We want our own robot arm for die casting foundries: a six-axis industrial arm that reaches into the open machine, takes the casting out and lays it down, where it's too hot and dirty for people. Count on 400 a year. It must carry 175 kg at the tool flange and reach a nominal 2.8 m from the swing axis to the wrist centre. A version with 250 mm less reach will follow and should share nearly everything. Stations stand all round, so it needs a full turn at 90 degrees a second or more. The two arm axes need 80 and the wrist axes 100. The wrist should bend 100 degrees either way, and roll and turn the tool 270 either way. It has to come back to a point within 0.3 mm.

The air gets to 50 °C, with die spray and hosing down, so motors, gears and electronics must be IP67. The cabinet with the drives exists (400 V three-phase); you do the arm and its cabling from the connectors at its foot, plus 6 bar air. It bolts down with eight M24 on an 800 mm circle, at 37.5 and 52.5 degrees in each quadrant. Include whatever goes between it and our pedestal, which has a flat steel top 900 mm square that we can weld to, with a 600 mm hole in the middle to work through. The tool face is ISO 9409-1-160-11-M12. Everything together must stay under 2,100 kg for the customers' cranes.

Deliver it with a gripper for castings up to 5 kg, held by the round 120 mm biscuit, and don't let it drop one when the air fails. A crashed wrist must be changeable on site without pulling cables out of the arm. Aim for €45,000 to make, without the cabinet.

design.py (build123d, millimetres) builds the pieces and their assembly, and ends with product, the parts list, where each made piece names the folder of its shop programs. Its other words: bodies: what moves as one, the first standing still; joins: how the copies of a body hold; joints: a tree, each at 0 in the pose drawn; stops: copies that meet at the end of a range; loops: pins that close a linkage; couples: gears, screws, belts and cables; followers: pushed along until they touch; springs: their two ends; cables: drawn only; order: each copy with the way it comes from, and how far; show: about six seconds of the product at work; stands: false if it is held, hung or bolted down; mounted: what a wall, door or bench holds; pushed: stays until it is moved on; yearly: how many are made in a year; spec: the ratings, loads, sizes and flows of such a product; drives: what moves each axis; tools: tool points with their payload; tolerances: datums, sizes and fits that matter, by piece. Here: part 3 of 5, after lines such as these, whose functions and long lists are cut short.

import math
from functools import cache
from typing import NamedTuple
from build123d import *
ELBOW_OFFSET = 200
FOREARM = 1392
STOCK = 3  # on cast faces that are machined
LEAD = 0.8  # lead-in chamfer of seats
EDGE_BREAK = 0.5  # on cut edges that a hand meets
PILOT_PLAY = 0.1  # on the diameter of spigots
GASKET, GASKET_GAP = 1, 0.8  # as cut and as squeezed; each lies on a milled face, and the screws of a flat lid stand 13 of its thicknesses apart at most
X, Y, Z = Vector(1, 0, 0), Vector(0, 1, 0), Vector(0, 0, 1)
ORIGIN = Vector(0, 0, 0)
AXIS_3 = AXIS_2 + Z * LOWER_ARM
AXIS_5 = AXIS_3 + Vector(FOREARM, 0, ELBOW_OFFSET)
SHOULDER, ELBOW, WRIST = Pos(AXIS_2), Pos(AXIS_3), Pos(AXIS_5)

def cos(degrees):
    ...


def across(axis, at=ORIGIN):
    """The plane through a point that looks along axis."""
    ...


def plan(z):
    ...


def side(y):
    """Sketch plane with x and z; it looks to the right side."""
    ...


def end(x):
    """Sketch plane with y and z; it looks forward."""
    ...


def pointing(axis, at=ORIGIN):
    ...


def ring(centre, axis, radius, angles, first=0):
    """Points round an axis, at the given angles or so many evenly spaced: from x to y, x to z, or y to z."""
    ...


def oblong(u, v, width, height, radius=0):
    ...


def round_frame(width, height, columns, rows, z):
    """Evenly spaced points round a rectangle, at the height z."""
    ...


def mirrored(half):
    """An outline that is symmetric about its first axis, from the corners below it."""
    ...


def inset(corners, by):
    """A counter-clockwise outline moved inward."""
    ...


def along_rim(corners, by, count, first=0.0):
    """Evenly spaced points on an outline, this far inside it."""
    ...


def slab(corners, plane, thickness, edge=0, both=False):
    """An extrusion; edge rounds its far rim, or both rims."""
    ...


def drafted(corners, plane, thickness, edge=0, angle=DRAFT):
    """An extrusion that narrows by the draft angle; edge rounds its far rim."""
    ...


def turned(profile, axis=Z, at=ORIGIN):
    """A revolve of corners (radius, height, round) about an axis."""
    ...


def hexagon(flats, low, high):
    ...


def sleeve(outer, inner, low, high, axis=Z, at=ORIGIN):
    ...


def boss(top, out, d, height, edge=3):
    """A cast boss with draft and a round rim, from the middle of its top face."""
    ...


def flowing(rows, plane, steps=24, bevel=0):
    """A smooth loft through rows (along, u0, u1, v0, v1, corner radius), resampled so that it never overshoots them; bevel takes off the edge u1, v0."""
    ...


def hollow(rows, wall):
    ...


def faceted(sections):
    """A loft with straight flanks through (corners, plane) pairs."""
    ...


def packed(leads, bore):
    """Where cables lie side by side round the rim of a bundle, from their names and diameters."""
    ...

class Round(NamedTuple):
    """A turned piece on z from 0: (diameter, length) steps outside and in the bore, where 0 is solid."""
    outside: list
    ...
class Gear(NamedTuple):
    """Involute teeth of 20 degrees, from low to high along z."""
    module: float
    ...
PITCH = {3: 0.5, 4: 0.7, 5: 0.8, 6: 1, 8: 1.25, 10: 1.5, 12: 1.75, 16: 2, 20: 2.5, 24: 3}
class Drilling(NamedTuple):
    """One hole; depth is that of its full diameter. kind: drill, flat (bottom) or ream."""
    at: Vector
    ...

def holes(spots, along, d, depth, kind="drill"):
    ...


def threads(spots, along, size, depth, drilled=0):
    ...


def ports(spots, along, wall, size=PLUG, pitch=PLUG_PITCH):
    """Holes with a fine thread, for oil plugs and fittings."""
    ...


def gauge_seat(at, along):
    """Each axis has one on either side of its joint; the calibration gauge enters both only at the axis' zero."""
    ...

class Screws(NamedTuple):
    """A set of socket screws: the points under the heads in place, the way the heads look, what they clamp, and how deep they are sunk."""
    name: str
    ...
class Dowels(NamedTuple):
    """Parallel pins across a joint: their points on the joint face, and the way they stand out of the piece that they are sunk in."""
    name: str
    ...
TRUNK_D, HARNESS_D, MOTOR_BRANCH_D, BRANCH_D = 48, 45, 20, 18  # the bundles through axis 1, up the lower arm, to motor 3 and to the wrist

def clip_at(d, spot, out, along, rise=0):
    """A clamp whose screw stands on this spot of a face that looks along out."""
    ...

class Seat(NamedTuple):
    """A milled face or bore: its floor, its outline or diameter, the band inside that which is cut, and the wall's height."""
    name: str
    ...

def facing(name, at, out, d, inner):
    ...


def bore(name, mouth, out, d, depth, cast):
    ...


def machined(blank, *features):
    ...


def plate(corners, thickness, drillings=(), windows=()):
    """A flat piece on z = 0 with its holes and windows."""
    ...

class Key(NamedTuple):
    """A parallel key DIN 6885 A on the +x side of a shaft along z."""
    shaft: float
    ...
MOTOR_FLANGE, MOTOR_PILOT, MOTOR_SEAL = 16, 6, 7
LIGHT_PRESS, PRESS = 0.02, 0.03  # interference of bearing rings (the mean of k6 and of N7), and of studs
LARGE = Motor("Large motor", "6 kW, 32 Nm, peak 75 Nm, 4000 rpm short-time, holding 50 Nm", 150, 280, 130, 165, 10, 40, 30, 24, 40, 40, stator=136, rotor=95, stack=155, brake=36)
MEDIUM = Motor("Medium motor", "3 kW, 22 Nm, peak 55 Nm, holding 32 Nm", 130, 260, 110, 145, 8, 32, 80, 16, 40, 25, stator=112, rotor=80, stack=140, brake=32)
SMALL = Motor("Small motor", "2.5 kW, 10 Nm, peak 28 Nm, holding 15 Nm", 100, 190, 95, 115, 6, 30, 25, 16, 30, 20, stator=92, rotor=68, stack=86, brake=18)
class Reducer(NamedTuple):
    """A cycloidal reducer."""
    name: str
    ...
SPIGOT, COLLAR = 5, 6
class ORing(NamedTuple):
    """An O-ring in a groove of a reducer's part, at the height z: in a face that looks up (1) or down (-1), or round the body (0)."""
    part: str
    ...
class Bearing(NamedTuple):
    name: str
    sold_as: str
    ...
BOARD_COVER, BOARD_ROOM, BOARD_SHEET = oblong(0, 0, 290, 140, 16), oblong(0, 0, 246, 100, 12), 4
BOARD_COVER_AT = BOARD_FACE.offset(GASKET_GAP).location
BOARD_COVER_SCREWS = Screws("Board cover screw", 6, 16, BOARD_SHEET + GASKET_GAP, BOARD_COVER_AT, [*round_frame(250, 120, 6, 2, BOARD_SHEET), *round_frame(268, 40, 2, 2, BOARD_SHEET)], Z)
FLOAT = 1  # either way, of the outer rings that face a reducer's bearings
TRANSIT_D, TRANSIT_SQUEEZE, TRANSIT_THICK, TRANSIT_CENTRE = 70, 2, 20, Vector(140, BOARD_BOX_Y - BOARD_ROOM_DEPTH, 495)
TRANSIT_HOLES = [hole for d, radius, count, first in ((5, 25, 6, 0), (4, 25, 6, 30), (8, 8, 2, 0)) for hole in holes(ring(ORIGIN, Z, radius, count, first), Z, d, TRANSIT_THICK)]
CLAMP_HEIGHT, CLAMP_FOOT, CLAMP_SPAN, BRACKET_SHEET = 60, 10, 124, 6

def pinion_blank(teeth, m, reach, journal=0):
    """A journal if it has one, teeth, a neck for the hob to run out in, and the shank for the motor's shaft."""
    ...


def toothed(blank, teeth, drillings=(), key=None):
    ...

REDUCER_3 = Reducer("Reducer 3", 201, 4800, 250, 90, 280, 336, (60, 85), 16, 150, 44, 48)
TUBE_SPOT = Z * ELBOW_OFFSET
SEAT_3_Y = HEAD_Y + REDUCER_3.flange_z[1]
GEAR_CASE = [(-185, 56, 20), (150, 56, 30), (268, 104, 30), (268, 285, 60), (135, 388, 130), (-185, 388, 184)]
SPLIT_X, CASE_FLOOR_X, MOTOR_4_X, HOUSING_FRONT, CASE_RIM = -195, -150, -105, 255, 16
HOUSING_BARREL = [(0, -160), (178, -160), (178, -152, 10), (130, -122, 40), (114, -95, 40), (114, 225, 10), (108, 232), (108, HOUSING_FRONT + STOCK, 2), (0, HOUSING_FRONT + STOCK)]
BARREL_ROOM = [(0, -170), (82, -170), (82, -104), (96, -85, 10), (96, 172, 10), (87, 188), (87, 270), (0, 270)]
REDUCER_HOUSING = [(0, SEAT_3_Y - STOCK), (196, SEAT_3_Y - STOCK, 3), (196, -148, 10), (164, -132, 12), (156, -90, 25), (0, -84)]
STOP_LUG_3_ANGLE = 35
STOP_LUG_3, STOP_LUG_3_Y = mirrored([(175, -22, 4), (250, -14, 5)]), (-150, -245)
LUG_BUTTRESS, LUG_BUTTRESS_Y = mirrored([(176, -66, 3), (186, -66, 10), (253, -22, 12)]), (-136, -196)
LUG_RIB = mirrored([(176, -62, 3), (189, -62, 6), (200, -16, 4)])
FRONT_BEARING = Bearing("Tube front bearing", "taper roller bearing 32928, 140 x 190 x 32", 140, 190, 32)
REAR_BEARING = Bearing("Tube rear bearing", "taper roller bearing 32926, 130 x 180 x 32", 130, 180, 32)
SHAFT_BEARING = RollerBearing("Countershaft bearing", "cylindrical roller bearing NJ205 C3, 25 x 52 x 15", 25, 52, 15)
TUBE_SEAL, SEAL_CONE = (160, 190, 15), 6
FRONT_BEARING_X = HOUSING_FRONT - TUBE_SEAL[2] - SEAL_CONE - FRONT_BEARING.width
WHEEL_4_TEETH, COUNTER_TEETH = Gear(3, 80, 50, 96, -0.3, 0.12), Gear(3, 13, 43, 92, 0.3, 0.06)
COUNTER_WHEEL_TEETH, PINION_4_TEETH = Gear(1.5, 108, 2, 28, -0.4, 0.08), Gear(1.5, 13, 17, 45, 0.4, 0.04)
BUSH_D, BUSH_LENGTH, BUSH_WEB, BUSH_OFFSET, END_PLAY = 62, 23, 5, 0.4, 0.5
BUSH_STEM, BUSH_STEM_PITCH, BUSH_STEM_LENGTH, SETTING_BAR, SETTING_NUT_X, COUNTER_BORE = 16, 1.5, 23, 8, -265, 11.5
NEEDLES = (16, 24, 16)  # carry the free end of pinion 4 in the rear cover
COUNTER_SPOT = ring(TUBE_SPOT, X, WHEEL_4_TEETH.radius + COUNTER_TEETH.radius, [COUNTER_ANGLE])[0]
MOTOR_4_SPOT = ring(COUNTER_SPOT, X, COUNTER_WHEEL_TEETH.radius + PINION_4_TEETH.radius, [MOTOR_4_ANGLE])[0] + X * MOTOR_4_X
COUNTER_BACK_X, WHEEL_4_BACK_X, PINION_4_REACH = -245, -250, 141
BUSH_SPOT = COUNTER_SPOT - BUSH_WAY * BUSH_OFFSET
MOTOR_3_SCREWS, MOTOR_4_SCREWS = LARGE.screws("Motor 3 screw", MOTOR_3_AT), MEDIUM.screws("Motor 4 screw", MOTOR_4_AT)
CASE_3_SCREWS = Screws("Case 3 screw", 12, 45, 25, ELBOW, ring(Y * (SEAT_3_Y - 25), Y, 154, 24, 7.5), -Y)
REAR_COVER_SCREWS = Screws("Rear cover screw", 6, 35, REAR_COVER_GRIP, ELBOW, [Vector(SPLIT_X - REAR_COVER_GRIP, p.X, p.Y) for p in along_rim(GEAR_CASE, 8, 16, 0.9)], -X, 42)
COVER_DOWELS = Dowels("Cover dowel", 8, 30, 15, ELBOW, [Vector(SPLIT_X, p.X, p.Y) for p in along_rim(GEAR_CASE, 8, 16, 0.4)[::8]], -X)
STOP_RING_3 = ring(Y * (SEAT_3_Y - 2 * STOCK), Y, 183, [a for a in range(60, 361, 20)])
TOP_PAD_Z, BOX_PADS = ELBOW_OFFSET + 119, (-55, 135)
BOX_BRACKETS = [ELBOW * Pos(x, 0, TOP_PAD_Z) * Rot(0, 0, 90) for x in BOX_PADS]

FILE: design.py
BOX_BRACKET_SCREWS = [Screws("Box bracket screw", 8, 16, 3, at, [Vector(x, 0, 3) for x in (-16, 16)], Z) for at in BOX_BRACKETS]
TOP_BRACKET_AT = ELBOW * Pos(200, -113, ELBOW_OFFSET + 70)
TOP_BRACKET_SCREWS = Screws("Top bracket screw", 8, 16, BRACKET_SHEET, TOP_BRACKET_AT, [Vector(x, 0, BRACKET_SHEET) for x in (-14, 14)], Z)
HOSE_BRACKET_AT = ELBOW * pointing(-Z, Vector(0, -30, -84))
HOSE_BRACKET_SCREWS = Screws("Hose bracket screw", 8, 16, BRACKET_SHEET, HOSE_BRACKET_AT, [Vector(x, 0, BRACKET_SHEET) for x in (-25, 25)], Z)
CLAMPING_LUGS = [(40, 38), (185, 52), (240, 336), (112, 402)]
HOUSING_PLUGS = [(Vector(-168, 60, 392), -Z), (Vector(-168, 100, 54), Z), (Vector(0, -112, -162), Z), (Vector(-162, -112, 0), X)]  # fill and drain of gear cases 4 and 3

HOUSING_SEATS = [
    Seat("Reducer 3 face", across(-Y, Y * SEAT_3_Y), REDUCER_3.flange + 4, 36, 6),
    bore("Reducer 3 pilot", Y * SEAT_3_Y, -Y, REDUCER_3.body + PILOT_PLAY, 33, 274),
    Seat("Motor 3 face", across(Y), oblong(0, 0, 164, 164, 10), 46),
    bore("Motor 3 pilot", ORIGIN, Y, LARGE.pilot + PILOT_PLAY, MOTOR_PILOT + 1, 100),
    Seat("Cover face", across(-X, X * SPLIT_X), [(u, -v, r) for u, v, r in reversed(inset(GEAR_CASE, -2))], 20),
    bore("Rear bearing seat", TUBE_SPOT + X * CASE_FLOOR_X, -X, REAR_BEARING.tight_seat, REAR_BEARING.width, 164),
    bore("Countershaft bearing seat", BUSH_SPOT + X * CASE_FLOOR_X, -X, BUSH_D, BUSH_LENGTH, 0),
    facing("Front face", TUBE_SPOT + X * HOUSING_FRONT, X, 222, 170),
    bore("Front bearing seat", TUBE_SPOT + X * HOUSING_FRONT, X, FRONT_BEARING.tight_seat, HOUSING_FRONT - FRONT_BEARING_X, 174),
    Seat("Motor 4 face", across(X, MOTOR_4_SPOT), 172, 36, 14),
    bore("Motor 4 pilot", MOTOR_4_SPOT + X * (CASE_FLOOR_X - MOTOR_4_X), -X, MEDIUM.pilot + PILOT_PLAY, MOTOR_4_X - CASE_FLOOR_X + STOCK + 1, 104),
    bore("Motor 4 lead-in", MOTOR_4_SPOT, X, MEDIUM.pilot + PILOT_PLAY, 2 * LEAD, 104),
]
HOUSING_CLAMPING = holes([(-152, y, z) for y, z in CLAMPING_LUGS], -X, 11, 24)
HOUSING_STOP_RING = threads(STOP_RING_3, Y, 12, 19, 51)
HOUSING_HOLES = [
    *HOUSING_CLAMPING, *HOUSING_STOP_RING, *CASE_3_SCREWS.tapped(), *MOTOR_3_SCREWS.tapped(ELBOW), *MOTOR_4_SCREWS.tapped(ELBOW), *REAR_COVER_SCREWS.tapped(),
    *(hole for screws in (*BOX_BRACKET_SCREWS, TOP_BRACKET_SCREWS, HOSE_BRACKET_SCREWS) for hole in screws.tapped(ELBOW)),
    *(hole for at, along in HOUSING_PLUGS for hole in ports([at], along, 24)), *COVER_DOWELS.seats(),
    gauge_seat((0, -165, 196), -Z), gauge_seat((210, 114, ELBOW_OFFSET), -Y),
]


@cache
def arm_housing_casting():
    lug = Plane(ORIGIN, x_dir=ring(ORIGIN, Y, 1, [STOP_LUG_3_ANGLE])[0], z_dir=-Y)
    with BuildPart() as housing:
        add(slab(GEAR_CASE, end(SPLIT_X - STOCK), 58 + STOCK, 10))
        add(turned(HOUSING_BARREL, X, TUBE_SPOT) & slab(oblong(0, 260, 400, 400), end(-200), 500))
        add(faceted([([(60, 90, 20), (260, 112, 30), (260, 282, 50), (140, 366, 60), (60, 366, 20)], end(-145)), ([(60, 126, 20), (258, 134, 20), (258, 275, 25), (125, 300, 30), (60, 300, 20)], end(MOTOR_4_X + STOCK))]))
        add(turned(REDUCER_HOUSING, Y))
        add(slab(oblong(0, 0, 160, 160, 24), side(STOCK), 100))
        add(slab(oblong(20, 95, 230, 80, 20), side(-12), 100, 8, both=True))
        add([slab(STOP_LUG_3, lug.offset(-STOP_LUG_3_Y[0]), STOP_LUG_3_Y[0] - STOP_LUG_3_Y[1], 3),
             faceted([(mirrored([(140, -50, 3), (150, -50, 10), (170, -16, 12)]), lug.offset(100)), *((LUG_BUTTRESS, lug.offset(-y)) for y in LUG_BUTTRESS_Y)]),
             faceted([(LUG_RIB, lug.offset(-LUG_BUTTRESS_Y[1] - 4)), (mirrored([(177, -28, 3), (193, -28, 6), (199, -14, 4)]), lug.offset(-STOP_LUG_3_Y[1] - 3))]),
             *(slab(oblong(x, 0, 36, 64, 8), plan(TOP_PAD_Z - 20), 20) for x in BOX_PADS),
             slab(oblong(0, 12, 52, 50, 8), Plane(ELBOW.inverse() * TOP_BRACKET_AT), -50, 6), slab(oblong(0, 0, 84, 36, 8), Plane(ELBOW.inverse() * HOSE_BRACKET_AT).offset(-12), 12),
             *(boss(Vector(-152, y, z), X, 44, 22) for y, z in CLAMPING_LUGS), *(boss(at, -along, 36, 18) for at, along in HOUSING_PLUGS)])
        add([slab(inset(GEAR_CASE, CASE_RIM), end(SPLIT_X - 10), CASE_FLOOR_X - SPLIT_X + 10, 3), turned(BARREL_ROOM, X, TUBE_SPOT),
             turned([(0, -190), (137, -190), (137, -152), (142, -148), (142, -108, 8), (50, -104), (50, 10), (0, 10)], Y),
             sleeve(104, 0, -60, 10, X, MOTOR_4_SPOT), slab(oblong(20, 102, 186, 58, 14), side(-34), 54)], mode=Mode.SUBTRACT)
    return housing.part


def make_arm_housing():
    return machined(arm_housing_casting(), HOUSING_SEATS, HOUSING_HOLES)


REAR_COVER_X, REAR_COVER_BACK, REAR_COVER_FLOOR = SPLIT_X, -260, -250
DOME = [(0, -255), (120, -255), (116, -268, 8), (108, -340, 22), (78, -352, 6), (72, -366, 6), (54, -366, 3), (48, -361, 3), (0, -361)]
DOME_ROOM = [(0, -262), (102, -262, 5), (98, -334, 16), (0, -352)]
DOME_SCOOPS, SCOOP_D, SCOOP_WALL = ring(TUBE_SPOT + X * -312, X, 106, 3), 36, 8  # their floors
NECK_SEAL, NECK_SEAL_X = (80, 100, 10), -236
COVER_BOSS_X = COUNTER_BACK_X + SHAFT_BEARING.width - 1
NEEDLES_SPOT = Vector(COVER_BOSS_X, MOTOR_4_SPOT.Y, MOTOR_4_SPOT.Z)
ARM_TRANSIT_D, ARM_TRANSIT_SPOT = 50, Vector(-295, 14, 68)  # the wrist's leads enter through it
ARM_TRANSIT_AT = ELBOW * Pos(ARM_TRANSIT_SPOT)
WRIST_LEADS = {(axis, lead): d for axis in (5, 6) for lead, d in enumerate((7, 5, 4))}
ARM_TRANSIT_HOLES = [Drilling(spot * 2, Z, WRIST_LEADS[name], TRANSIT_THICK) for name, spot in packed(WRIST_LEADS, BRANCH_D).items()]
REAR_COVER_SEATS = [
    Seat("Joint face", end(REAR_COVER_X), inset(GEAR_CASE, -2), 20),
    bore("Countershaft bearing seat", BUSH_SPOT + X * COVER_BOSS_X, X, BUSH_D, BUSH_LENGTH - 1, 0),
    bore("Pinion bearing seat", NEEDLES_SPOT, X, NEEDLES[1] - 2 * LIGHT_PRESS, NEEDLES[2], 0),
    bore("Seal seat", TUBE_SPOT + X * NECK_SEAL_X, X, NECK_SEAL[1], NECK_SEAL[2] + 1, 88),
    COVER_DOWELS.slot(0.5),
    facing("Nut face", BUSH_SPOT + X * SETTING_NUT_X, -X, 36, 0),
]
REAR_COVER_HOLES = REAR_COVER_SCREWS.clear() + COVER_DOWELS.mates()[:1] + holes([BUSH_SPOT + X * SETTING_NUT_X], X, BUSH_STEM + 1, 14) + holes([ARM_TRANSIT_SPOT - Z * STOCK], Z, ARM_TRANSIT_D, 39)


@cache
def rear_cover_casting():
    with BuildPart() as cover:
        add(faceted([(GEAR_CASE, end(REAR_COVER_X + STOCK)), (inset(GEAR_CASE, 1), end(-218)), (inset(GEAR_CASE, 7), end(-226)), (inset(GEAR_CASE, 10), end(-250)), (inset(GEAR_CASE, 18), end(REAR_COVER_BACK))]))
        add(turned(DOME, X, TUBE_SPOT))
        add(faceted([(oblong(40, 124, 170, 100, 20), end(-255)), (oblong(36, 126, 150, 92, 20), end(-334))]))
        add(drafted(oblong(ARM_TRANSIT_SPOT.Y, 84, ARM_TRANSIT_D + 20, 36, 8), end(-245), -86))
        add(boss(BUSH_SPOT + X * (SETTING_NUT_X - STOCK), -X, 76, 12, 4))
        add(drafted(inset(GEAR_CASE, CASE_RIM), end(REAR_COVER_X + STOCK), REAR_COVER_FLOOR - REAR_COVER_X - STOCK), mode=Mode.SUBTRACT)
        add([boss(COUNTER_SPOT + X * COVER_BOSS_X, X, BUSH_D + 18, 24), boss(NEEDLES_SPOT, X, 44, 24), boss(TUBE_SPOT + X * NECK_SEAL_X, X, 122, 18)])
        with BuildPart(mode=Mode.SUBTRACT):
            add(turned(DOME_ROOM, X, TUBE_SPOT))
            add([slab(SCOOP_D + 2 * SCOOP_WALL, across(X, p - X * 60), 60 + SCOOP_WALL, 6) for p in DOME_SCOOPS], mode=Mode.SUBTRACT)
        add([drafted(SCOOP_D, across(X, p - X * 60), 60, 4) for p in DOME_SCOOPS], mode=Mode.SUBTRACT)
        add([sleeve(88, 0, -270, -230, X, TUBE_SPOT), slab(oblong(-295, 38, 56, 124, 15), plan(ARM_TRANSIT_SPOT.Z + TRANSIT_THICK + 1), 71)], mode=Mode.SUBTRACT)
    return cover.part


def make_rear_cover():
    return machined(rear_cover_casting(), REAR_COVER_SEATS, REAR_COVER_HOLES)


PINION_4 = pinion_blank(PINION_4_TEETH, MEDIUM, PINION_4_REACH, NEEDLES[0] - 0.03)
COUNTER_WHEEL = Round([(40, COUNTER_WHEEL_TEETH.low), (COUNTER_WHEEL_TEETH.tip, COUNTER_WHEEL_TEETH.high - COUNTER_WHEEL_TEETH.low)], [(30, COUNTER_WHEEL_TEETH.high)], 0.5)
COUNTERSHAFT = Round([(SHAFT_BEARING.journal, SHAFT_BEARING.width), (30 + 2 * PRESS, COUNTER_WHEEL.length), (COUNTER_TEETH.tip, COUNTER_TEETH.high - COUNTER_TEETH.low), (32, 3),
                      (SHAFT_BEARING.journal, SHAFT_BEARING.width)], chamfer=0.5)
COUNTERSHAFT = COUNTERSHAFT._replace(inside=[(COUNTER_BORE, COUNTERSHAFT.length)])
COUNTER_KEY = Key(30, SHAFT_BEARING.width + COUNTER_WHEEL.length / 2, length=22)
BUSH = Round([(BUSH_D - 0.03, BUSH_LENGTH)], [(0, BUSH_WEB), (46, BUSH_LENGTH - BUSH_WEB)], 0.5)
SETTING_BUSH = Round([(BUSH_STEM, BUSH_STEM_LENGTH), *BUSH.outside], [(0, BUSH_STEM_LENGTH + BUSH_WEB), BUSH.inside[1]], 0.5)
BUSH_THREAD, BUSH_HEXAGON, BUSH_RING = BUSH_STEM_LENGTH - 6, SETTING_BAR + 0.2, ORing("bush", 47, 2.5, 0, -1)  # the drawn bar slips through both hexagons
SETTING_BAR_ENDS = -BUSH_STEM_LENGTH - 8, CASE_FLOOR_X - COUNTER_BACK_X - SHAFT_BEARING.width + 2 * BUSH_LENGTH - 0.5
BUSH_SEAT = bore("Bearing seat", Vector(BUSH_OFFSET, 0, BUSH_LENGTH), Z, SHAFT_BEARING.tight_seat, SHAFT_BEARING.width + END_PLAY / 2, 40)
BUSH_MARK = holes([(2.5 - BUSH_D / 2, 0, BUSH_LENGTH)], -Z, 2, 3)  # on its thick side
COUNTER_AT = pointing(X, AXIS_3 + COUNTER_SPOT + X * COUNTER_BACK_X)
SHIM_D, SHIM = 146, 1  # its thickness is chosen at assembly, to preload the taper roller bearings
TUBE_END_D, WHEEL_4_PLAY = REAR_BEARING.d - 0.02, 0.01  # the wheel's pilot is ground to suit the tube's end
WHEEL_4 = Round([(NECK_SEAL[0], WHEEL_4_TEETH.low), (WHEEL_4_TEETH.tip, WHEEL_4_TEETH.high - WHEEL_4_TEETH.low), (SHIM_D, 4 - SHIM)], [(64, 90), (TUBE_END_D + WHEEL_4_PLAY, 10 - SHIM)])
WHEEL_4_AT = pointing(X, AXIS_3 + TUBE_SPOT + X * WHEEL_4_BACK_X)
TUBE_BACK = WHEEL_4_BACK_X + 90
WHEEL_4_SCREWS = Screws("Tube wheel screw", 10, 40, 22, ELBOW * Pos(TUBE_SPOT), ring(X * (TUBE_BACK - 22), X, 53.5, 12), -X, 18)
WHEEL_4_RING = ORing("wheel", 78, 2.5, TUBE_BACK - WHEEL_4_BACK_X, 1)  # keeps the oil out of the cable way


def make_pinion_4():
    return toothed(PINION_4, PINION_4_TEETH, key=MEDIUM.key(PINION_4_REACH))


def make_countershaft():
    return toothed(COUNTERSHAFT, COUNTER_TEETH, key=COUNTER_KEY)


def make_counter_wheel():
    return toothed(COUNTER_WHEEL, COUNTER_WHEEL_TEETH, key=COUNTER_KEY)


SHIM_BORE = REAR_BEARING.d + 0.4


def make_preload_shim():
    return plate(SHIM_D, SHIM, windows=[SHIM_BORE])


def make_tube_wheel():
    with BuildPart() as wheel:
        add(toothed(WHEEL_4, WHEEL_4_TEETH, WHEEL_4_SCREWS.clear(WHEEL_4_AT)))
        add(WHEEL_4_RING.groove(), mode=Mode.SUBTRACT)
    return wheel.part


def make_eccentric_bush():
    with BuildPart() as bush:
        add(machined(BUSH.body(), [BUSH_SEAT], BUSH_MARK))
        add(hexagon(BUSH_HEXAGON, 0, BUSH_WEB), mode=Mode.SUBTRACT)
    return bush.part


def make_setting_bush():
    with BuildPart() as bush:
        add(machined(SETTING_BUSH.body().moved(Pos(0, 0, -BUSH_STEM_LENGTH)), [BUSH_SEAT, BUSH_RING.seat()], BUSH_MARK))
        add(hexagon(BUSH_HEXAGON, -BUSH_STEM_LENGTH, BUSH_WEB), mode=Mode.SUBTRACT)
    return bush.part


def make_setting_bar():
    return machined(hexagon(SETTING_BAR, *SETTING_BAR_ENDS))


def make_setting_nut():
    """ISO 4035 M16 x 1.5."""
    with BuildPart() as nut:
        add(hexagon(24, 0, 8))
        add(sleeve(BUSH_STEM, 0, 0, 8), mode=Mode.SUBTRACT)
    return nut.part


def make_pinion_bearing():
    return Round([NEEDLES[1:]], [NEEDLES[::2]], 0.3).body()


def make_arm_transit():
    return plate(ARM_TRANSIT_D + 2 * TRANSIT_SQUEEZE, TRANSIT_THICK, ARM_TRANSIT_HOLES)


# ---------------------------------------------------------------- Tube and extender; their z is the arm's x, from axis 3 for the tube and from its rear face for the extender
TUBE_AT = pointing(X, AXIS_3 + TUBE_SPOT)
TUBE_FRONT, EXTENDER_LENGTH, TUBE_D, ARM_FLANGE_D, ARM_FLANGE, ARM_SPIGOT, ARM_BORE = 680, 250, 184, 228, 24, 172, 158
ARM_PILOT = 8  # length of the spigots
# Rear journal, front journal and seal land are ground, and a cone leads onto each.
TUBE_FITS = [(TUBE_END_D, TUBE_BACK + LEAD, -110), (FRONT_BEARING.journal, FRONT_BEARING_X - 4, FRONT_BEARING_X + FRONT_BEARING.width), (TUBE_SEAL[0], HOUSING_FRONT - TUBE_SEAL[2] + 1, HOUSING_FRONT + 3)]


def tube_journals(more=0):
    rear, front, land = [[(d / 2 + more, low), (d / 2 + more, high)] for d, low, high in TUBE_FITS]
    return [(rear[0][0] - LEAD, TUBE_BACK), *rear, (68, rear[1][1] + 6), (68, front[0][1] - 8), *front, (land[0][0] - 4, front[1][1]), *land]

TUBE_ROOM = [(36, TUBE_BACK - STOCK), (36, -125), (52, -90), (52, 240), (ARM_BORE / 2, 300), (ARM_BORE / 2, TUBE_FRONT + ARM_PILOT + STOCK)]
ARM_CIRCLE = 207
ARM_RING = ORing("recess", ARM_SPIGOT, 2.5, 0, -1)  # lies round each spigot, in a step of the recess
ARM_RING_STEP = ARM_RING.bore + 2.6 * ARM_RING.cord, 0.8 * ARM_RING.cord
TUBE_SCREWS = Screws("Tube flange screw", 10, 45, ARM_FLANGE, TUBE_AT, ring(Z * (TUBE_FRONT - ARM_FLANGE), Z, ARM_CIRCLE / 2, 20, 9), -Z, 0, 60)
EXTENDER_AT = TUBE_AT * Pos(0, 0, TUBE_FRONT)
EXTENDER_D, EXTENDER_REAR_FLANGE = 178, 32
EXTENDER_EDGE = [(ARM_FLANGE_D / 2, EXTENDER_REAR_FLANGE - 1), (ARM_FLANGE_D / 2 - 1.5, EXTENDER_REAR_FLANGE + 0.5)]  # a chamfer from the turned rim to the cast slope
EXTENDER_SCREWS = Screws("Extender screw", 10, 45, ARM_FLANGE, EXTENDER_AT, ring(Z * (EXTENDER_LENGTH - ARM_FLANGE), Z, ARM_CIRCLE / 2, 20, 9), -Z, 0, 60)
ARM_DOWELS = [Dowels("Arm dowel", 8, 20, 10, place, [Vector(ARM_CIRCLE / 2, 0, face)], Z) for place, face in ((TUBE_AT, TUBE_FRONT), (EXTENDER_AT, EXTENDER_LENGTH))]
TUBE_LID, TUBE_OPENING, TUBE_LID_SHEET = oblong(0, 0, 66, 290, 16), oblong(0, 0, 30, 230, 14), 5
TUBE_LID_FACE = Seat("Lid face", across(X, Vector(TUBE_D / 2 + 2, 0, 435)), inset(TUBE_LID, -2), 35)
TUBE_LID_AT = TUBE_AT * TUBE_LID_FACE.floor.offset(GASKET_GAP).location
TUBE_LID_SCREWS = Screws("Tube lid screw", 5, 12, TUBE_LID_SHEET + GASKET_GAP, TUBE_LID_AT, round_frame(48, 258, 2, 5, TUBE_LID_SHEET), Z)
MARK, MARK_SHEET = oblong(0, 0, 50, 46, 5), 2  # calibration plate
TUBE_FLAT = oblong(0, 102, 62, 280, 12)
MARK_AT = TUBE_AT * pointing(-X, Vector(-TUBE_D / 2 - 1, 0, 530))
MARK_SCREW = Screws("Calibration plate screw", 6, 10, MARK_SHEET, MARK_AT, [Z * MARK_SHEET], Z)


def flange_edge(face, way):
    """The broken edge of a turned flange, from its face to its rim, which lies this way along z."""
    return [(ARM_FLANGE_D / 2 - EDGE_BREAK, face), (ARM_FLANGE_D / 2, face + way * EDGE_BREAK)]


def flange_end(face, d, stock):
    """The outline of a front flange with its spigot, from the body outward."""
    back = face - ARM_FLANGE
    rim = [(ARM_FLANGE_D / 2 + stock, z) for z in (back - stock / 2, face + stock)] if stock else [(d / 2 + 2, back), *flange_edge(back, 1), *flange_edge(face, -1)[::-1]]
    return [(d / 2, back - 10), (d / 2 + 2, back - 1.5 * STOCK), *rim,
            (ARM_SPIGOT / 2 + stock, face + stock), *([] if stock else [(ARM_SPIGOT / 2, face + ARM_PILOT - LEAD)]), (ARM_SPIGOT / 2 + (stock or -LEAD), face + ARM_PILOT + stock)]


def tube_body(stock):
    """The tube as cast, or without stock as turned."""
    journals = [(r + stock, z - stock * (1 + (TUBE_D / 2 - r - stock) / 20)) for r, z in [*tube_journals()[2 if stock else 0:], (TUBE_D / 2 - stock, TUBE_FITS[-1][2])]]  # cast shoulders slope
    room = [(ARM_BORE / 2, TUBE_FRONT + ARM_PILOT + stock), *TUBE_ROOM[-2:0:-1], (TUBE_ROOM[0][0], TUBE_BACK - stock)]
    with BuildPart() as tube:
        add(turned([*([(journals[0][0], TUBE_BACK - stock)] if stock else []), *journals, *flange_end(TUBE_FRONT, TUBE_D, stock), *room]))
        add([drafted(TUBE_LID, TUBE_LID_FACE.floor.offset(-13), 13 + STOCK), drafted(TUBE_FLAT, Plane(TUBE_AT.inverse() * MARK_AT).offset(-8), 8)])
        add(slab(TUBE_OPENING, TUBE_LID_FACE.floor.offset(-30), 40), mode=Mode.SUBTRACT)
    return tube.part


TUBE_HOLES = [*WHEEL_4_SCREWS.tapped(TUBE_AT), *TUBE_SCREWS.clear(), *TUBE_LID_SCREWS.tapped(TUBE_AT), *MARK_SCREW.tapped(TUBE_AT, 18), *ARM_DOWELS[0].seats(), gauge_seat((TUBE_D / 2, 0, 272), -X)]


def make_tube():
    return machined(tube_body(0), [TUBE_LID_FACE], TUBE_HOLES)


def make_tube_lid():
    return plate(TUBE_LID, TUBE_LID_SHEET, TUBE_LID_SCREWS.clear())


def make_tube_lid_gasket():
    return plate(TUBE_LID, GASKET, TUBE_LID_SCREWS.clear(), [TUBE_OPENING])


def make_calibration_plate():
    return plate(MARK, MARK_SHEET, MARK_SCREW.clear())


def arm_recess():
    """(radius, depth) from the floor of a spigot's recess out to the mouth of the O-ring's step."""
    r, (step_d, step) = (ARM_SPIGOT + PILOT_PLAY) / 2, ARM_RING_STEP
    return [(r, ARM_PILOT + 1), (r, step + 0.3), (r + 0.3, step), (step_d / 2, step), (step_d / 2, 0)]


def extender_body(stock):
    recess = [(ARM_BORE / 2 - 4, -stock)] if stock else [(ARM_BORE / 2 - 4, ARM_PILOT + 1), *arm_recess()]
    rim = [(ARM_FLANGE_D / 2 + stock, z) for z in (-stock, EXTENDER_REAR_FLANGE)] if stock else flange_edge(0, 1) + EXTENDER_EDGE
    return turned([*recess, *rim, (EXTENDER_D / 2 + 1, EXTENDER_REAR_FLANGE + 4, 6),
                   *flange_end(EXTENDER_LENGTH, EXTENDER_D, stock), (ARM_BORE / 2 - 4, EXTENDER_LENGTH + ARM_PILOT + stock)])


EXTENDER_HOLES = TUBE_SCREWS.tapped(EXTENDER_AT) + EXTENDER_SCREWS.clear() + ARM_DOWELS[0].mates(EXTENDER_AT) + ARM_DOWELS[1].seats()


def make_extender():
    return machined(extender_body(0), EXTENDER_HOLES)


# ---------------------------------------------------------------- Wrist, about axis 5
WRIST_BACK = TUBE_FRONT + EXTENDER_LENGTH - FOREARM
# Rows: x, right, left, bottom, top, corner radius.
WRIST_ROWS = [(-440, -109, 109, -109, 109, 106), (-400, -109, 111, -106, 106, 94), (-350, -120, 117, -110, 110, 70), (-300, -132, 120, -111, 111, 48), (-230, -134, 120, -104, 104, 36), (-160, -134, 120, -100, 100, 30)]
WRIST_WALL, FORK = 13, 103
FORK_CROTCH = mirrored([(-225, -160), (-163, -52, 30)])
GEAR_COVER = mirrored([(-334, 0, 70), (-268, -109, 70), (-60, -109, 70), (-23, -123, 121), (123, -123, 121)])
CABLE_COVER = mirrored([(-425, -44, 36), (-250, -102, 200), (94, -90, 88)])
RIGHT_FACE_Y, GEAR_FLOOR_Y, LEFT_FACE_Y, MOTOR_5_Y, TILT_SIDE, COVER_RIM = -142, -126, 126, -104, 76, 16
REDUCER_5 = Reducer("Reducer 5", 41, 1100, 140, 50, 172, 210, (36, 50), 8, 64, 26, 9, collar=14)
REDUCER_5_AT = pointing(-Y, AXIS_5 - Y * TILT_SIDE)
SEAT_5_Y = -TILT_SIDE - REDUCER_5.flange_z[0]
# Pinion, idler and wheel, 57 : 19
PINION_5_TEETH, IDLER_TEETH, WHEEL_5_TEETH = Gear(2, 19, 0, 20), Gear(2, 87, 0, 18), Gear(2, 57, 0, 18)
GEAR_PLANE_Y = -144
IDLER_SPOT = X * -(WHEEL_5_TEETH.radius + IDLER_TEETH.radius)
MOTOR_5_SPOT = IDLER_SPOT - X * (IDLER_TEETH.radius + PINION_5_TEETH.radius) + Y * MOTOR_5_Y
PINION_5_REACH = MOTOR_5_Y - GEAR_PLANE_Y + 19
MOTOR_5_AT = pointing(Y, AXIS_5 + MOTOR_5_SPOT) * Rot(0, 0, 180)
MOTOR_5_SCREWS = SMALL.screws("Motor 5 screw", MOTOR_5_AT)
CASE_5_SCREWS = Screws("Case 5 screw", 8, 25, 14, WRIST, ring(Y * (SEAT_5_Y - 14), Y, 96, 12, 15), -Y)
CASE_5_BOSS_D, CASE_5_BOSS_Y = 216, -92  # leaves 8 of wall round their threads
CARRIER_5_SCREWS = Screws("Carrier 5 screw", 10, 65, 50, WRIST, ring(Y * (-TILT_SIDE - 50), Y, 48, 12, 15), -Y, 12)
TILT_BEARING = Bearing("Tilt bearing", "ball bearing 61916-2RS, 80 x 110 x 16", 80, 110, 16)
TILT_BEARING_Y = 97
TILT_SEAL, TILT_SEAL_Y = (TILT_BEARING.d, 100, 10), 85  # shuts the bearing and the cable room off from the fork; it is packed with grease
IDLER_BEARING = Bearing("Idler bearing", "ball bearing 6204 C3, 20 x 47 x 14", 20, 47, 14, press=0.01)
IDLER_BOSS_Y, IDLER_SHANK = -138, 18
GEAR_COVER_SCREWS = Screws("Gear cover screw", 6, 30, 18 + GASKET_GAP, WRIST, [Vector(p.X, RIGHT_FACE_Y - GASKET_GAP - 18, p.Y) for p in along_rim(GEAR_COVER, 9, 12, 0.2)], -Y, 20)
CABLE_COVER_SCREWS = Screws("Cable cover screw", 6, 25, 12 + GASKET_GAP, WRIST, [Vector(p.X, LEFT_FACE_Y + GASKET_GAP + 12, p.Y) for p in along_rim(CABLE_COVER, 9, 8, 0.3)], Y, 36)
CROTCH_PLUGS = [Vector(-163, y, z) for y in (-60, 60) for z in (-30, 30)]
WRIST_CLIP_SPOT, HOSE_CLIP_SPOT, CLAMP_RISE = Vector(-355, 55, -18.5), Vector(WRIST_BACK + 12, 0, -118), 34
WRIST_CLIP, HOSE_CLIP = clip_at(BRANCH_D, AXIS_5 + WRIST_CLIP_SPOT, Y, -X), clip_at(15, AXIS_5 + HOSE_CLIP_SPOT, -Z, X, CLAMP_RISE)
# The harness ends in a socket under the cable cover. Motor 6 has three short leads of its own, whose plugs pass one by one through the
# channel (13 deep) and the journal; with these and the plug of motor 5 drawn, the wrist comes off as a unit
WRIST_SOCKET, WRIST_SOCKET_AT = oblong(0, 0, 24, 76, 4), WRIST * pointing(Y, Vector(-140, LEFT_FACE_Y - 5, 0))
WRIST_PLUG, WRIST_PLUG_LENGTH, WRIST_PLUG_SUNK, WRIST_PLUG_PITCH = 11, 24, 12, 14
WRIST_PLUGS = [WRIST_SOCKET_AT * pointing(X, Vector(0, k * WRIST_PLUG_PITCH, 10)) for k in (0, 1, -1)]
SOCKET_SCREWS = Screws("Wrist socket screw", 4, 10, 3, WRIST_SOCKET_AT, [Vector(0, y, 3) for y in (-31, 31)], Z)


def left_side(corners):
    """An outline in x and z, for a plane that looks to the left."""
    return [(u, -v, *radius) for u, v, *radius in reversed(corners)]


WRIST_SEATS = [
    Seat("Gear cover face", side(RIGHT_FACE_Y), inset(GEAR_COVER, -2), 20),
    Seat("Reducer 5 face", side(SEAT_5_Y), REDUCER_5.flange + 2, 26, 15),
    bore("Reducer 5 pilot", Y * SEAT_5_Y, -Y, REDUCER_5.body + PILOT_PLAY, 30, 166),
    facing("Idler boss", IDLER_SPOT + Y * IDLER_BOSS_Y, -Y, 44, 0),
    Seat("Cable cover face", across(Y, Y * LEFT_FACE_Y), left_side(inset(CABLE_COVER, -2)), 20),
    bore("Tilt bearing seat", Y * (LEFT_FACE_Y - 8), Y, TILT_BEARING.outer, LEFT_FACE_Y - 8 - TILT_BEARING_Y + FLOAT, 92),
    bore("Tilt seal seat", Y * (TILT_BEARING_Y - FLOAT), Y, TILT_SEAL[1], TILT_BEARING_Y - FLOAT - TILT_SEAL_Y, 92),
    Seat("Socket pad", Plane(WRIST.inverse() * WRIST_SOCKET_AT), inset(WRIST_SOCKET, -4), 20),
    Seat("Motor 5 face", across(Y, MOTOR_5_SPOT), oblong(0, 0, 106, 106, 10), 30),
    bore("Motor 5 pilot", MOTOR_5_SPOT, Y, SMALL.pilot + PILOT_PLAY, MOTOR_PILOT + 1, 56),
    facing("Flange face", X * WRIST_BACK, -X, 236, 156),
    Seat("O-ring step", across(-X, X * (WRIST_BACK + ARM_RING_STEP[1])), ARM_RING_STEP[0], 10, ARM_RING_STEP[1]),
    bore("Flange pilot", X * (WRIST_BACK + ARM_RING_STEP[1]), -X, ARM_SPIGOT + PILOT_PLAY, ARM_PILOT + 1 - ARM_RING_STEP[1], 164)._replace(lead=0.3),
]
WRIST_THROUGH = threads(CROTCH_PLUGS, -X, 12, 22, 26)
CHEEK_HOLES = [hole._replace(depth=42) if hole.at.X > FORK_CROTCH[1][0] + 15 else hole for hole in GEAR_COVER_SCREWS.tapped()]  # through, where the fork is open
WRIST_HOLES = [*WRIST_THROUGH, *MOTOR_5_SCREWS.tapped(WRIST, 24), *CASE_5_SCREWS.tapped(), *EXTENDER_SCREWS.tapped(WRIST), *CHEEK_HOLES, *CABLE_COVER_SCREWS.tapped(),
               *holes([IDLER_SPOT + Y * IDLER_BOSS_Y], Y, IDLER_SHANK, 36, "ream"), *ARM_DOWELS[1].mates(WRIST), *SOCKET_SCREWS.tapped(WRIST), *WRIST_CLIP.screw().tapped(WRIST), *HOSE_CLIP.screw().tapped(WRIST),
               gauge_seat((0, 113, 94), -Z)]


def fork_gap(grown=0):
    crotch = [(u - grown * 1.1, v, *radius) for u, v, *radius in FORK_CROTCH]
    return slab([*crotch[::-1], (200, -160), (200, 160)], side(FORK + grown * 3), 2 * FORK + grown * 6)


@cache
def wrist_housing_casting():
    with BuildPart() as wrist:
        add(flowing(WRIST_ROWS, end, 12))
        add(turned([(0, WRIST_BACK - STOCK), (ARM_FLANGE_D / 2, WRIST_BACK - STOCK), (ARM_FLANGE_D / 2, WRIST_BACK + 22, 3), (102, WRIST_BACK + 34), (0, WRIST_BACK + 34)], X))
        add(fork_gap(), mode=Mode.SUBTRACT)
        add(slab(GEAR_COVER, across(Y, Y * (RIGHT_FACE_Y - STOCK)), -RIGHT_FACE_Y + STOCK - FORK - 1, 8))
        add(slab(CABLE_COVER, side(LEFT_FACE_Y + STOCK), LEFT_FACE_Y + STOCK - FORK - 1, 6))
        add([boss(Y * -84, Y, 200, 26, 5), boss(Y * CASE_5_BOSS_Y, Y, CASE_5_BOSS_D, 18), boss(Y * 80, -Y, 136, 30, 5)])
        with BuildPart(mode=Mode.SUBTRACT):
            add(flowing([(WRIST_BACK + 30, -86, 86, -86, 86, 83), *hollow(WRIST_ROWS[1:], WRIST_WALL)], end, 10))
            add([fork_gap(WRIST_WALL), slab(inset(GEAR_COVER, 4), side(MOTOR_5_Y + STOCK), 50)], mode=Mode.SUBTRACT)
        add([sleeve(164, 0, WRIST_BACK - 10, WRIST_BACK + 40, X), slab(inset(GEAR_COVER, COVER_RIM), side(GEAR_FLOOR_Y), 30),
             slab(inset(CABLE_COVER, COVER_RIM), across(Y, Y * (LEFT_FACE_Y - 8)), 20), slab([(-372, -42, 20), (-290, -72, 20), (-179, -72, 22), (-179, 72, 22), (-290, 72, 20), (-372, 42, 20)], side(130), 50),
             sleeve(166, 0, -130, -70, Y), sleeve(92, 0, 70, 130, Y), sleeve(56, 0, -30, 10, Y, MOTOR_5_SPOT)], mode=Mode.SUBTRACT)
        add([boss(IDLER_SPOT + Y * (IDLER_BOSS_Y - STOCK), -Y, 38, 20, 2), boss(HOSE_CLIP_SPOT, -Z, 19, 8, 1.5), slab(WRIST_SOCKET, Plane(WRIST.inverse() * WRIST_SOCKET_AT).offset(-8), 8 + STOCK),
             slab(oblong(WRIST_CLIP_SPOT.X, -47, 22, 110, 6), side(WRIST_CLIP_SPOT.Y), 20)])
    return wrist.part


def make_wrist_housing():
    return machined(wrist_housing_casting(), WRIST_SEATS, WRIST_HOLES)


def plug_section(play=0):
    """Square, with one corner cut off as its key."""
    half = WRIST_PLUG / 2 + play
    return [(-half, -half), (half, -half), (half, half - 3), (half - 3, half), (-half, half)]


def make_wrist_socket():
    with BuildPart() as socket:
        add([plate(WRIST_SOCKET, 3, SOCKET_SCREWS.clear()), slab(oblong(0, 0, 2 * WRIST_PLUG_SUNK, 3 * WRIST_PLUG_PITCH + 4, 4), plan(0), 18, 1)])
        for lead, place in enumerate(WRIST_PLUGS):
            mouth = Plane(WRIST_SOCKET_AT.inverse() * place)
            add([slab(plug_section(0.05), mouth, WRIST_PLUG_SUNK), slab(WRIST_LEADS[6, lead], mouth.offset(-4), -WRIST_PLUG_SUNK)], mode=Mode.SUBTRACT)
    return socket.part


def make_wrist_plug():
    return machined(slab(plug_section(), plan(0), WRIST_PLUG_LENGTH), holes([Z * WRIST_PLUG_LENGTH], -Z, WRIST_LEADS[6, 0], 10, "flat"))


GEAR_COVER_Y, GEAR_COVER_OUT, GEAR_COVER_IN = RIGHT_FACE_Y - GASKET_GAP, -178, -170
GEAR_COVER_PLUGS = [Vector(-236, GEAR_COVER_OUT - 3, 48), Vector(-128, GEAR_COVER_OUT - 3, -68)]
GEAR_COVER_SEATS = [Seat("Joint face", across(Y, Y * GEAR_COVER_Y), left_side(inset(GEAR_COVER, -2)), 20)]
GEAR_COVER_HOLES = GEAR_COVER_SCREWS.clear() + ports(GEAR_COVER_PLUGS, Y, 12) + threads(ring(Y * (GEAR_COVER_OUT - 2), Y, 14, 4, 45), Y, 5, 4, 6)


@cache
def gear_cover_casting():
    with BuildPart() as cover:
        add(drafted(GEAR_COVER, side(GEAR_COVER_Y + STOCK), GEAR_COVER_Y + STOCK - GEAR_COVER_OUT, 18))
        add(boss(Y * (GEAR_COVER_OUT - 2), -Y, 140, 6, 1.5))
        add([boss(p, -Y, 36, 8, 2) for p in GEAR_COVER_PLUGS])
        add(drafted(inset(GEAR_COVER, COVER_RIM), side(GEAR_COVER_Y + STOCK), GEAR_COVER_Y + STOCK - GEAR_COVER_IN, 10), mode=Mode.SUBTRACT)
    return cover.part


def make_gear_cover():
    return machined(gear_cover_casting(), GEAR_COVER_SEATS, GEAR_COVER_HOLES)


CABLE_COVER_Y, CABLE_COVER_OUT = LEFT_FACE_Y + GASKET_GAP, 172
CABLE_COVER_SEATS = [Seat("Joint face", side(CABLE_COVER_Y), inset(CABLE_COVER, -2), 20)]


@cache
def cable_cover_casting():
    def crown(wall):
        return slab([(-440, 110), (120, 110), (120, CABLE_COVER_OUT - wall), (-290, CABLE_COVER_OUT - wall, 120), (-440, CABLE_COVER_OUT - 32 - wall)], plan(-130), 260)

    left = across(Y, Y * (CABLE_COVER_Y - STOCK))
    with BuildPart() as cover:
        add(drafted(CABLE_COVER, left, CABLE_COVER_OUT - CABLE_COVER_Y + STOCK, 22) & crown(-0.5))
        add(drafted(inset(CABLE_COVER, COVER_RIM), left, CABLE_COVER_OUT - CABLE_COVER_Y + STOCK - 7, 10) & crown(7), mode=Mode.SUBTRACT)
    return cover.part


def make_cable_cover():
    return machined(cable_cover_casting(), CABLE_COVER_SEATS, CABLE_COVER_SCREWS.clear())


GEAR_GASKET_AT = WRIST * side(RIGHT_FACE_Y + (GASKET - GASKET_GAP) / 2).location
CABLE_GASKET_AT = WRIST * side(CABLE_COVER_Y + (GASKET - GASKET_GAP) / 2).location


def make_gear_gasket():
    return plate(GEAR_COVER, GASKET, GEAR_COVER_SCREWS.clear(GEAR_GASKET_AT), [inset(GEAR_COVER, COVER_RIM)])


def make_cable_gasket():
    return plate(CABLE_COVER, GASKET, CABLE_COVER_SCREWS.clear(CABLE_GASKET_AT), [inset(CABLE_COVER, COVER_RIM)])


PINION_5 = pinion_blank(PINION_5_TEETH, SMALL, PINION_5_REACH)
# A circlip DIN 472 47 x 1.75 in the idler's hub shuts the bearing in against its shoulder
IDLER_HUB, CIRCLIP_GROOVE, CIRCLIP_SLOT, CIRCLIP_Z = (62, 6), 49.5, 1.85, 4 + IDLER_BEARING.width
CIRCLIP_THICK, CIRCLIP_WIDTH, CIRCLIP_LUG, CIRCLIP_GAP, CIRCLIP_HOLE = 1.75, 4.4, 6.4, 7.3, 2.5
IDLER = Round([(IDLER_TEETH.tip, 18), IDLER_HUB], [(40, 4), (IDLER_BEARING.tight_seat, IDLER_BEARING.width + IDLER_HUB[1])], 0.5)
IDLER_STUD = Round([(IDLER_SHANK + PRESS, 34), (IDLER_BEARING.journal, IDLER_BOSS_Y - GEAR_PLANE_Y + 4 + IDLER_BEARING.width), (26, 3)], chamfer=0.4)
IDLER_SPACER = Round([(27, IDLER_BOSS_Y - GEAR_PLANE_Y + 4)], [(20.2, IDLER_BOSS_Y - GEAR_PLANE_Y + 4)], 0.3)
WHEEL_5 = Round([(WHEEL_5_TEETH.tip, 18)], [(25, 18)], 0.5)
WHEEL_5_KEY = Key(25, 9)
IDLER_AT, WHEEL_5_AT = [pointing(-Y, AXIS_5 + spot + Y * GEAR_PLANE_Y) for spot in (IDLER_SPOT, ORIGIN)]


def make_pinion_5():
    return toothed(PINION_5, PINION_5_TEETH, key=SMALL.key(PINION_5_REACH))


def make_idler():
    with BuildPart() as idler:
        add(toothed(IDLER, IDLER_TEETH))
        add(sleeve(CIRCLIP_GROOVE, 0, CIRCLIP_Z, CIRCLIP_Z + CIRCLIP_SLOT), mode=Mode.SUBTRACT)
    return idler.part


def make_idler_circlip():
    """As it sits in its groove; it thins toward its lugs."""
    rim = CIRCLIP_GROOVE / 2
    reach, aside = rim - CIRCLIP_LUG + CIRCLIP_HOLE, CIRCLIP_GAP / 2 + CIRCLIP_HOLE
    turn = math.degrees(math.asin(aside / reach))
    with BuildPart() as circlip:
        with BuildSketch() as flat:
            Circle(rim + CIRCLIP_WIDTH)
            with Locations((0, -0.2 * CIRCLIP_WIDTH)):
                Circle(rim - 0.8 * CIRCLIP_WIDTH, mode=Mode.SUBTRACT)
            with Locations(Rot(0, 0, turn) * Pos(-CIRCLIP_GAP / 4, -rim)):
                Rectangle(2 * CIRCLIP_HOLE + CIRCLIP_GAP / 2, 2 * CIRCLIP_LUG)
            mirror(about=Plane.YZ)
            Circle(rim, mode=Mode.INTERSECT)
            Rectangle(CIRCLIP_GAP, 2 * rim, align=(Align.CENTER, Align.MAX), mode=Mode.SUBTRACT)
            fillet(flat.vertices(), 0.2 * CIRCLIP_WIDTH)
            with Locations(*[(hand * aside, -reach * cos(turn)) for hand in (-1, 1)]):
                Circle(CIRCLIP_HOLE / 2, mode=Mode.SUBTRACT)
        extrude(amount=CIRCLIP_THICK)
    return circlip.part


def make_idler_stud():
    return machined(IDLER_STUD.body())


def make_idler_spacer():
    return machined(IDLER_SPACER.body())


def make_tilt_wheel():
    return toothed(WHEEL_5, WHEEL_5_TEETH, key=WHEEL_5_KEY)


def make_reducer_5_shaft():
    with BuildPart() as shaft:
        inside = -GEAR_PLANE_Y - TILT_SIDE - REDUCER_5.collar
        add(Round([(REDUCER_5.centre + 8, COLLAR), (REDUCER_5.centre - 0.1, inside - COLLAR), (25 + PRESS, 18)], chamfer=0.4).body().moved(Pos(0, 0, -inside)))
        add(WHEEL_5_KEY.body(), mode=Mode.SUBTRACT)
    return shaft.part


TILT_FACE_X, OUTPUT_6_X = 140, 172
REDUCER_6 = Reducer("Reducer 6", 81, 780, 108, 40, 136, 196, (8, 32), 2, 72, 22, 8, 20)
REDUCER_6_AT = pointing(-X, AXIS_5 + X * OUTPUT_6_X)
MOTOR_6_AT = REDUCER_6_AT * Pos(0, 0, REDUCER_6.length)
MOTOR_6_SCREWS = SMALL.screws("Motor 6 screw", MOTOR_6_AT)
CASE_6_SCREWS = Screws("Case 6 screw", 8, 30, 15, WRIST, ring(X * (TILT_FACE_X + 15), X, 84, 12, 15), X, 9)
JOURNAL_PILOT, JOURNAL_SUNK, JOURNAL_BORE = 78, 3, 40
JOURNAL_STEPS = [(JOURNAL_PILOT, JOURNAL_SUNK + 2), (TILT_BEARING.journal, TILT_BEARING_Y + TILT_BEARING.width - TILT_SIDE - 2), (88, 5)]
TILT_JOURNAL = Round(JOURNAL_STEPS, [(JOURNAL_BORE, sum(length for _, length in JOURNAL_STEPS))], 0.5)
JOURNAL_AT = WRIST * pointing(Y, Y * (TILT_SIDE - JOURNAL_SUNK))
JOURNAL_SCREWS = Screws("Tilt journal screw", 6, 55, TILT_JOURNAL.length, JOURNAL_AT, ring(Z * TILT_JOURNAL.length, Z, 28.5, range(-120, 121, 60)), Z)  # none stands over the channel
JOURNAL_RING = ORing("journal", 67, 2.5, 0, -1)
# Motor 6 is plugged in through an opening in the back; its leads lie in a channel that runs on to the journal
TILT_BACK, TILT_ROOM_BACK, TILT_LID, TILT_OPENING, TILT_LID_SHEET = -138, -124, oblong(0, 0, 112, 84, 8), oblong(0, 0, 84, 56, 12), 5
TILT_SIDES = mirrored([(TILT_BACK + 2, -68, 24), (90, -73, 5)])
TILT_LID_FACE = across(-X, X * TILT_BACK)
TILT_LID_AT = WRIST * TILT_LID_FACE.offset(GASKET_GAP).location
TILT_LID_SCREWS = Screws("Tilt lid screw", 5, 12, TILT_LID_SHEET + GASKET_GAP, TILT_LID_AT, round_frame(98, 70, 3, 3, TILT_LID_SHEET), Z)
REDUCER_6_PLUG, REDUCER_6_PORTS = (10, 8), ring(Z * 22, Z, REDUCER_6.flange / 2, 2, 90)  # fill and drain
TILT_NOSE = [(0, 55), (72, 55), (78, 100, 10), (98, 118, 4), (98, TILT_FACE_X + STOCK), (0, TILT_FACE_X + STOCK)]
TILT_SEATS = [
    facing("Reducer 6 face", X * TILT_FACE_X, X, 202, 126),
    bore("Reducer 6 pilot", X * TILT_FACE_X, X, REDUCER_6.body + PILOT_PLAY, 42, 132),
    facing("Reducer 5 face", Y * -TILT_SIDE, -Y, 144, 0),
    bore("Reducer 5 pilot", Y * -TILT_SIDE, -Y, REDUCER_5.spigot + PILOT_PLAY, SPIGOT + 1, 0),
    facing("Journal face", Y * TILT_SIDE, Y, 110, JOURNAL_BORE - 2),
    bore("Journal seat", Y * TILT_SIDE, Y, JOURNAL_PILOT + PILOT_PLAY, JOURNAL_SUNK, JOURNAL_BORE + 2),
    Seat("Lid face", TILT_LID_FACE, inset(TILT_LID, -4), 26),
]
TILT_HOLES = [*CASE_6_SCREWS.tapped(drilled=26), *CARRIER_5_SCREWS.tapped(drilled=34), *(hole._replace(tap_depth=23) for hole in JOURNAL_SCREWS.tapped(WRIST, 27)), *TILT_LID_SCREWS.tapped(WRIST),
              gauge_seat((0, 50, 71.5), -Z), gauge_seat((128, 0, 98), -Z)]


@cache
def tilt_housing_casting():
    with BuildPart() as tilt:
        add(slab(TILT_SIDES, side(71), 142, 4, both=True))
        add(turned(TILT_NOSE, X))
        add([boss(Y * -(TILT_SIDE + STOCK), -Y, 132, 14, 1), boss(Y * (TILT_SIDE + STOCK), Y, 100, 14, 1)])
        add([slab(oblong(-15, 0, 120, 84, 14), across(-Z, Z * -64), 14, 4), slab(TILT_LID, TILT_LID_FACE.offset(-8), 8 + STOCK)])
        add([slab(oblong(0, 0, 108, 108, 24), across(-X, X * 70), 70 - TILT_ROOM_BACK, 15), sleeve(132, 0, 66, 150, X), sleeve(JOURNAL_BORE + 2, 0, 45, 85, Y),
             slab(oblong(-60, 0, 120, 34, 12), side(63), 30), slab(TILT_OPENING, TILT_LID_FACE.offset(-20), 30)], mode=Mode.SUBTRACT)
    return tilt.part


def make_tilt_housing():
    return machined(tilt_housing_casting(), TILT_SEATS, TILT_HOLES)


def make_tilt_lid():
    return plate(TILT_LID, TILT_LID_SHEET, TILT_LID_SCREWS.clear())


def make_tilt_lid_gasket():
    return plate(TILT_LID, GASKET, TILT_LID_SCREWS.clear(), [TILT_OPENING])


def make_tilt_journal():
    return machined(TILT_JOURNAL.body(), [JOURNAL_RING.seat()], JOURNAL_SCREWS.clear())


# Tool face ISO 9409-1-160-11-M12: 200 outside, recess 100 H7, dowel hole 12 H7.
FLANGE_PLAY = 0.16  # on the spigot of reducer 6, so that the dowel beside it always finds its hole
TOOL_FLANGE = Round([(104, 8), (200, 20)], [(REDUCER_6.spigot + FLANGE_PLAY, 20), (100, 8)])
TOOL_FLANGE_AT = pointing(X, AXIS_5 + X * OUTPUT_6_X)
TOOL_CIRCLE = 160
FLANGE_SCREWS = Screws("Tool flange screw", 10, 25, 9, WRIST, ring(X * (OUTPUT_6_X + 9), X, 37, 10), X, 11)
FLANGE_DOWEL = Dowels("Flange dowel", 6, 14, 8, WRIST, ring(X * OUTPUT_6_X, X, 37, [18]), X)
TOOL_FLANGE_HOLES = [*FLANGE_SCREWS.clear(TOOL_FLANGE_AT), *threads(ring(Z * TOOL_FLANGE.length, Z, TOOL_CIRCLE / 2, range(120, 450, 30)), -Z, 12, 24, 27),
                     *holes(ring(Z * TOOL_FLANGE.length, Z, TOOL_CIRCLE / 2, [90]), -Z, 12, 22, "ream"), *FLANGE_DOWEL.mates(TOOL_FLANGE_AT), gauge_seat((0, 100, 18), -Y)]


def make_tool_flange():
    return machined(TOOL_FLANGE.body(), TOOL_FLANGE_HOLES)


# ---------------------------------------------------------------- Boards behind the frame's cover
PCB, STANDOFF_D, STANDOFF_LENGTH = 1.6, 4.2, 8
BOARD_Z = BOARD_SHEET - STANDOFF_LENGTH
MEASURING_BOARD, MEASURING_BOARD_X = (150, 84), -42
BRAKE_BOARD, BRAKE_BOARD_X = (76, 88), 80
BOARD_HOLE, BOARD_HOLE_INSET = 3.2, 5
BUTTONS = [(x, y) for x in (-11, 11) for y in (-22, 0, 22)]  # brake release, axes 1 to 6
BUTTON_HOLE, BUTTON_GUARD, GUARD_PLATE = 16, oblong(0, 0, 56, 104, 6), 2
MEASURING_BOARD_AT = BOARD_COVER_AT * Pos(MEASURING_BOARD_X, 0, BOARD_Z) * Rot(180, 0, 0)
BRAKE_BOARD_AT = BOARD_COVER_AT * Pos(BRAKE_BOARD_X, 0, BOARD_Z - PCB)


# Keyed sockets: one for each axis, then supply or serial line, then battery.
MEASURING_SOCKETS = [(x, 31) for x in (-40, 0, 40)] + [(x, -31) for x in (-40, 0, 40)] + [(-64, 0), (64, 0)]
BRAKE_SOCKETS = [(math.copysign(31.5, x), y) for x, y in BUTTONS] + [(0, 37)]


def board_holes(size):
    return [(u, v) for u, v, _ in oblong(0, 0, size[0] - 2 * BOARD_HOLE_INSET, size[1] - 2 * BOARD_HOLE_INSET)]


STANDOFF_SPOTS = [(x + u, v) for x, size in ((MEASURING_BOARD_X, MEASURING_BOARD), (BRAKE_BOARD_X, BRAKE_BOARD)) for u, v in board_holes(size)]
BOARD_SCREWS = Screws("Board screw", 3, 5, PCB, BOARD_COVER_AT, [Vector(x, y, BOARD_Z - PCB) for x, y in STANDOFF_SPOTS], -Z)
BUTTON_GUARD_AT = BOARD_COVER_AT * Pos(BRAKE_BOARD_X, 0, BOARD_SHEET + GASKET_GAP)
BUTTON_GUARD_SCREWS = Screws("Button guard screw", 3, 6, GUARD_PLATE + GASKET_GAP, BUTTON_GUARD_AT, [Vector(u, v, GUARD_PLATE) for u, v, _ in oblong(0, 0, 40, 82)], Z)
BUTTON_GUARD_HOLES = BUTTON_GUARD_SCREWS.clear() + holes(BUTTONS, Z, BUTTON_HOLE, GUARD_PLATE)  # a finger presses each button through the membrane

BUTTON_WINDOW = oblong(BRAKE_BOARD_X, 0, 42, 66, 3)
BOARD_COVER_DRILLED = BUTTON_GUARD_SCREWS.tapped(BOARD_COVER_AT) + holes([(x, y, BOARD_SHEET) for x, y in STANDOFF_SPOTS], -Z, STANDOFF_D, BOARD_SHEET + 1, "ream")


def make_board_cover():
    return plate(BOARD_COVER, BOARD_SHEET, BOARD_COVER_SCREWS.clear() + BOARD_COVER_DRILLED, [BUTTON_WINDOW])


def make_board_gasket():
    return plate(BOARD_COVER, GASKET, BOARD_COVER_SCREWS.clear(), [BOARD_ROOM])


def make_button_guard():
    return plate(BUTTON_GUARD, GUARD_PLATE, BUTTON_GUARD_HOLES)


def make_button_membrane():
    return plate(BUTTON_GUARD, GASKET, BUTTON_GUARD_SCREWS.clear())


def make_measuring_board():
    return plate(oblong(0, 0, *MEASURING_BOARD), PCB, holes(board_holes(MEASURING_BOARD), Z, BOARD_HOLE, PCB))


def make_brake_board():
    return plate(oblong(0, 0, *BRAKE_BOARD), PCB, holes(board_holes(BRAKE_BOARD), Z, BOARD_HOLE, PCB))


STANDOFF_THREAD = [Drilling(Z * STANDOFF_LENGTH, -Z, 3, 4, "flat", 3, 4, PITCH[3])]


def make_standoff():
    return machined(sleeve(STANDOFF_D, 0, 0, STANDOFF_LENGTH), [hole._replace(tap=0) for hole in STANDOFF_THREAD])


def make_cable_transit():
    return plate(TRANSIT_D + 2 * TRANSIT_SQUEEZE, TRANSIT_THICK, TRANSIT_HOLES)
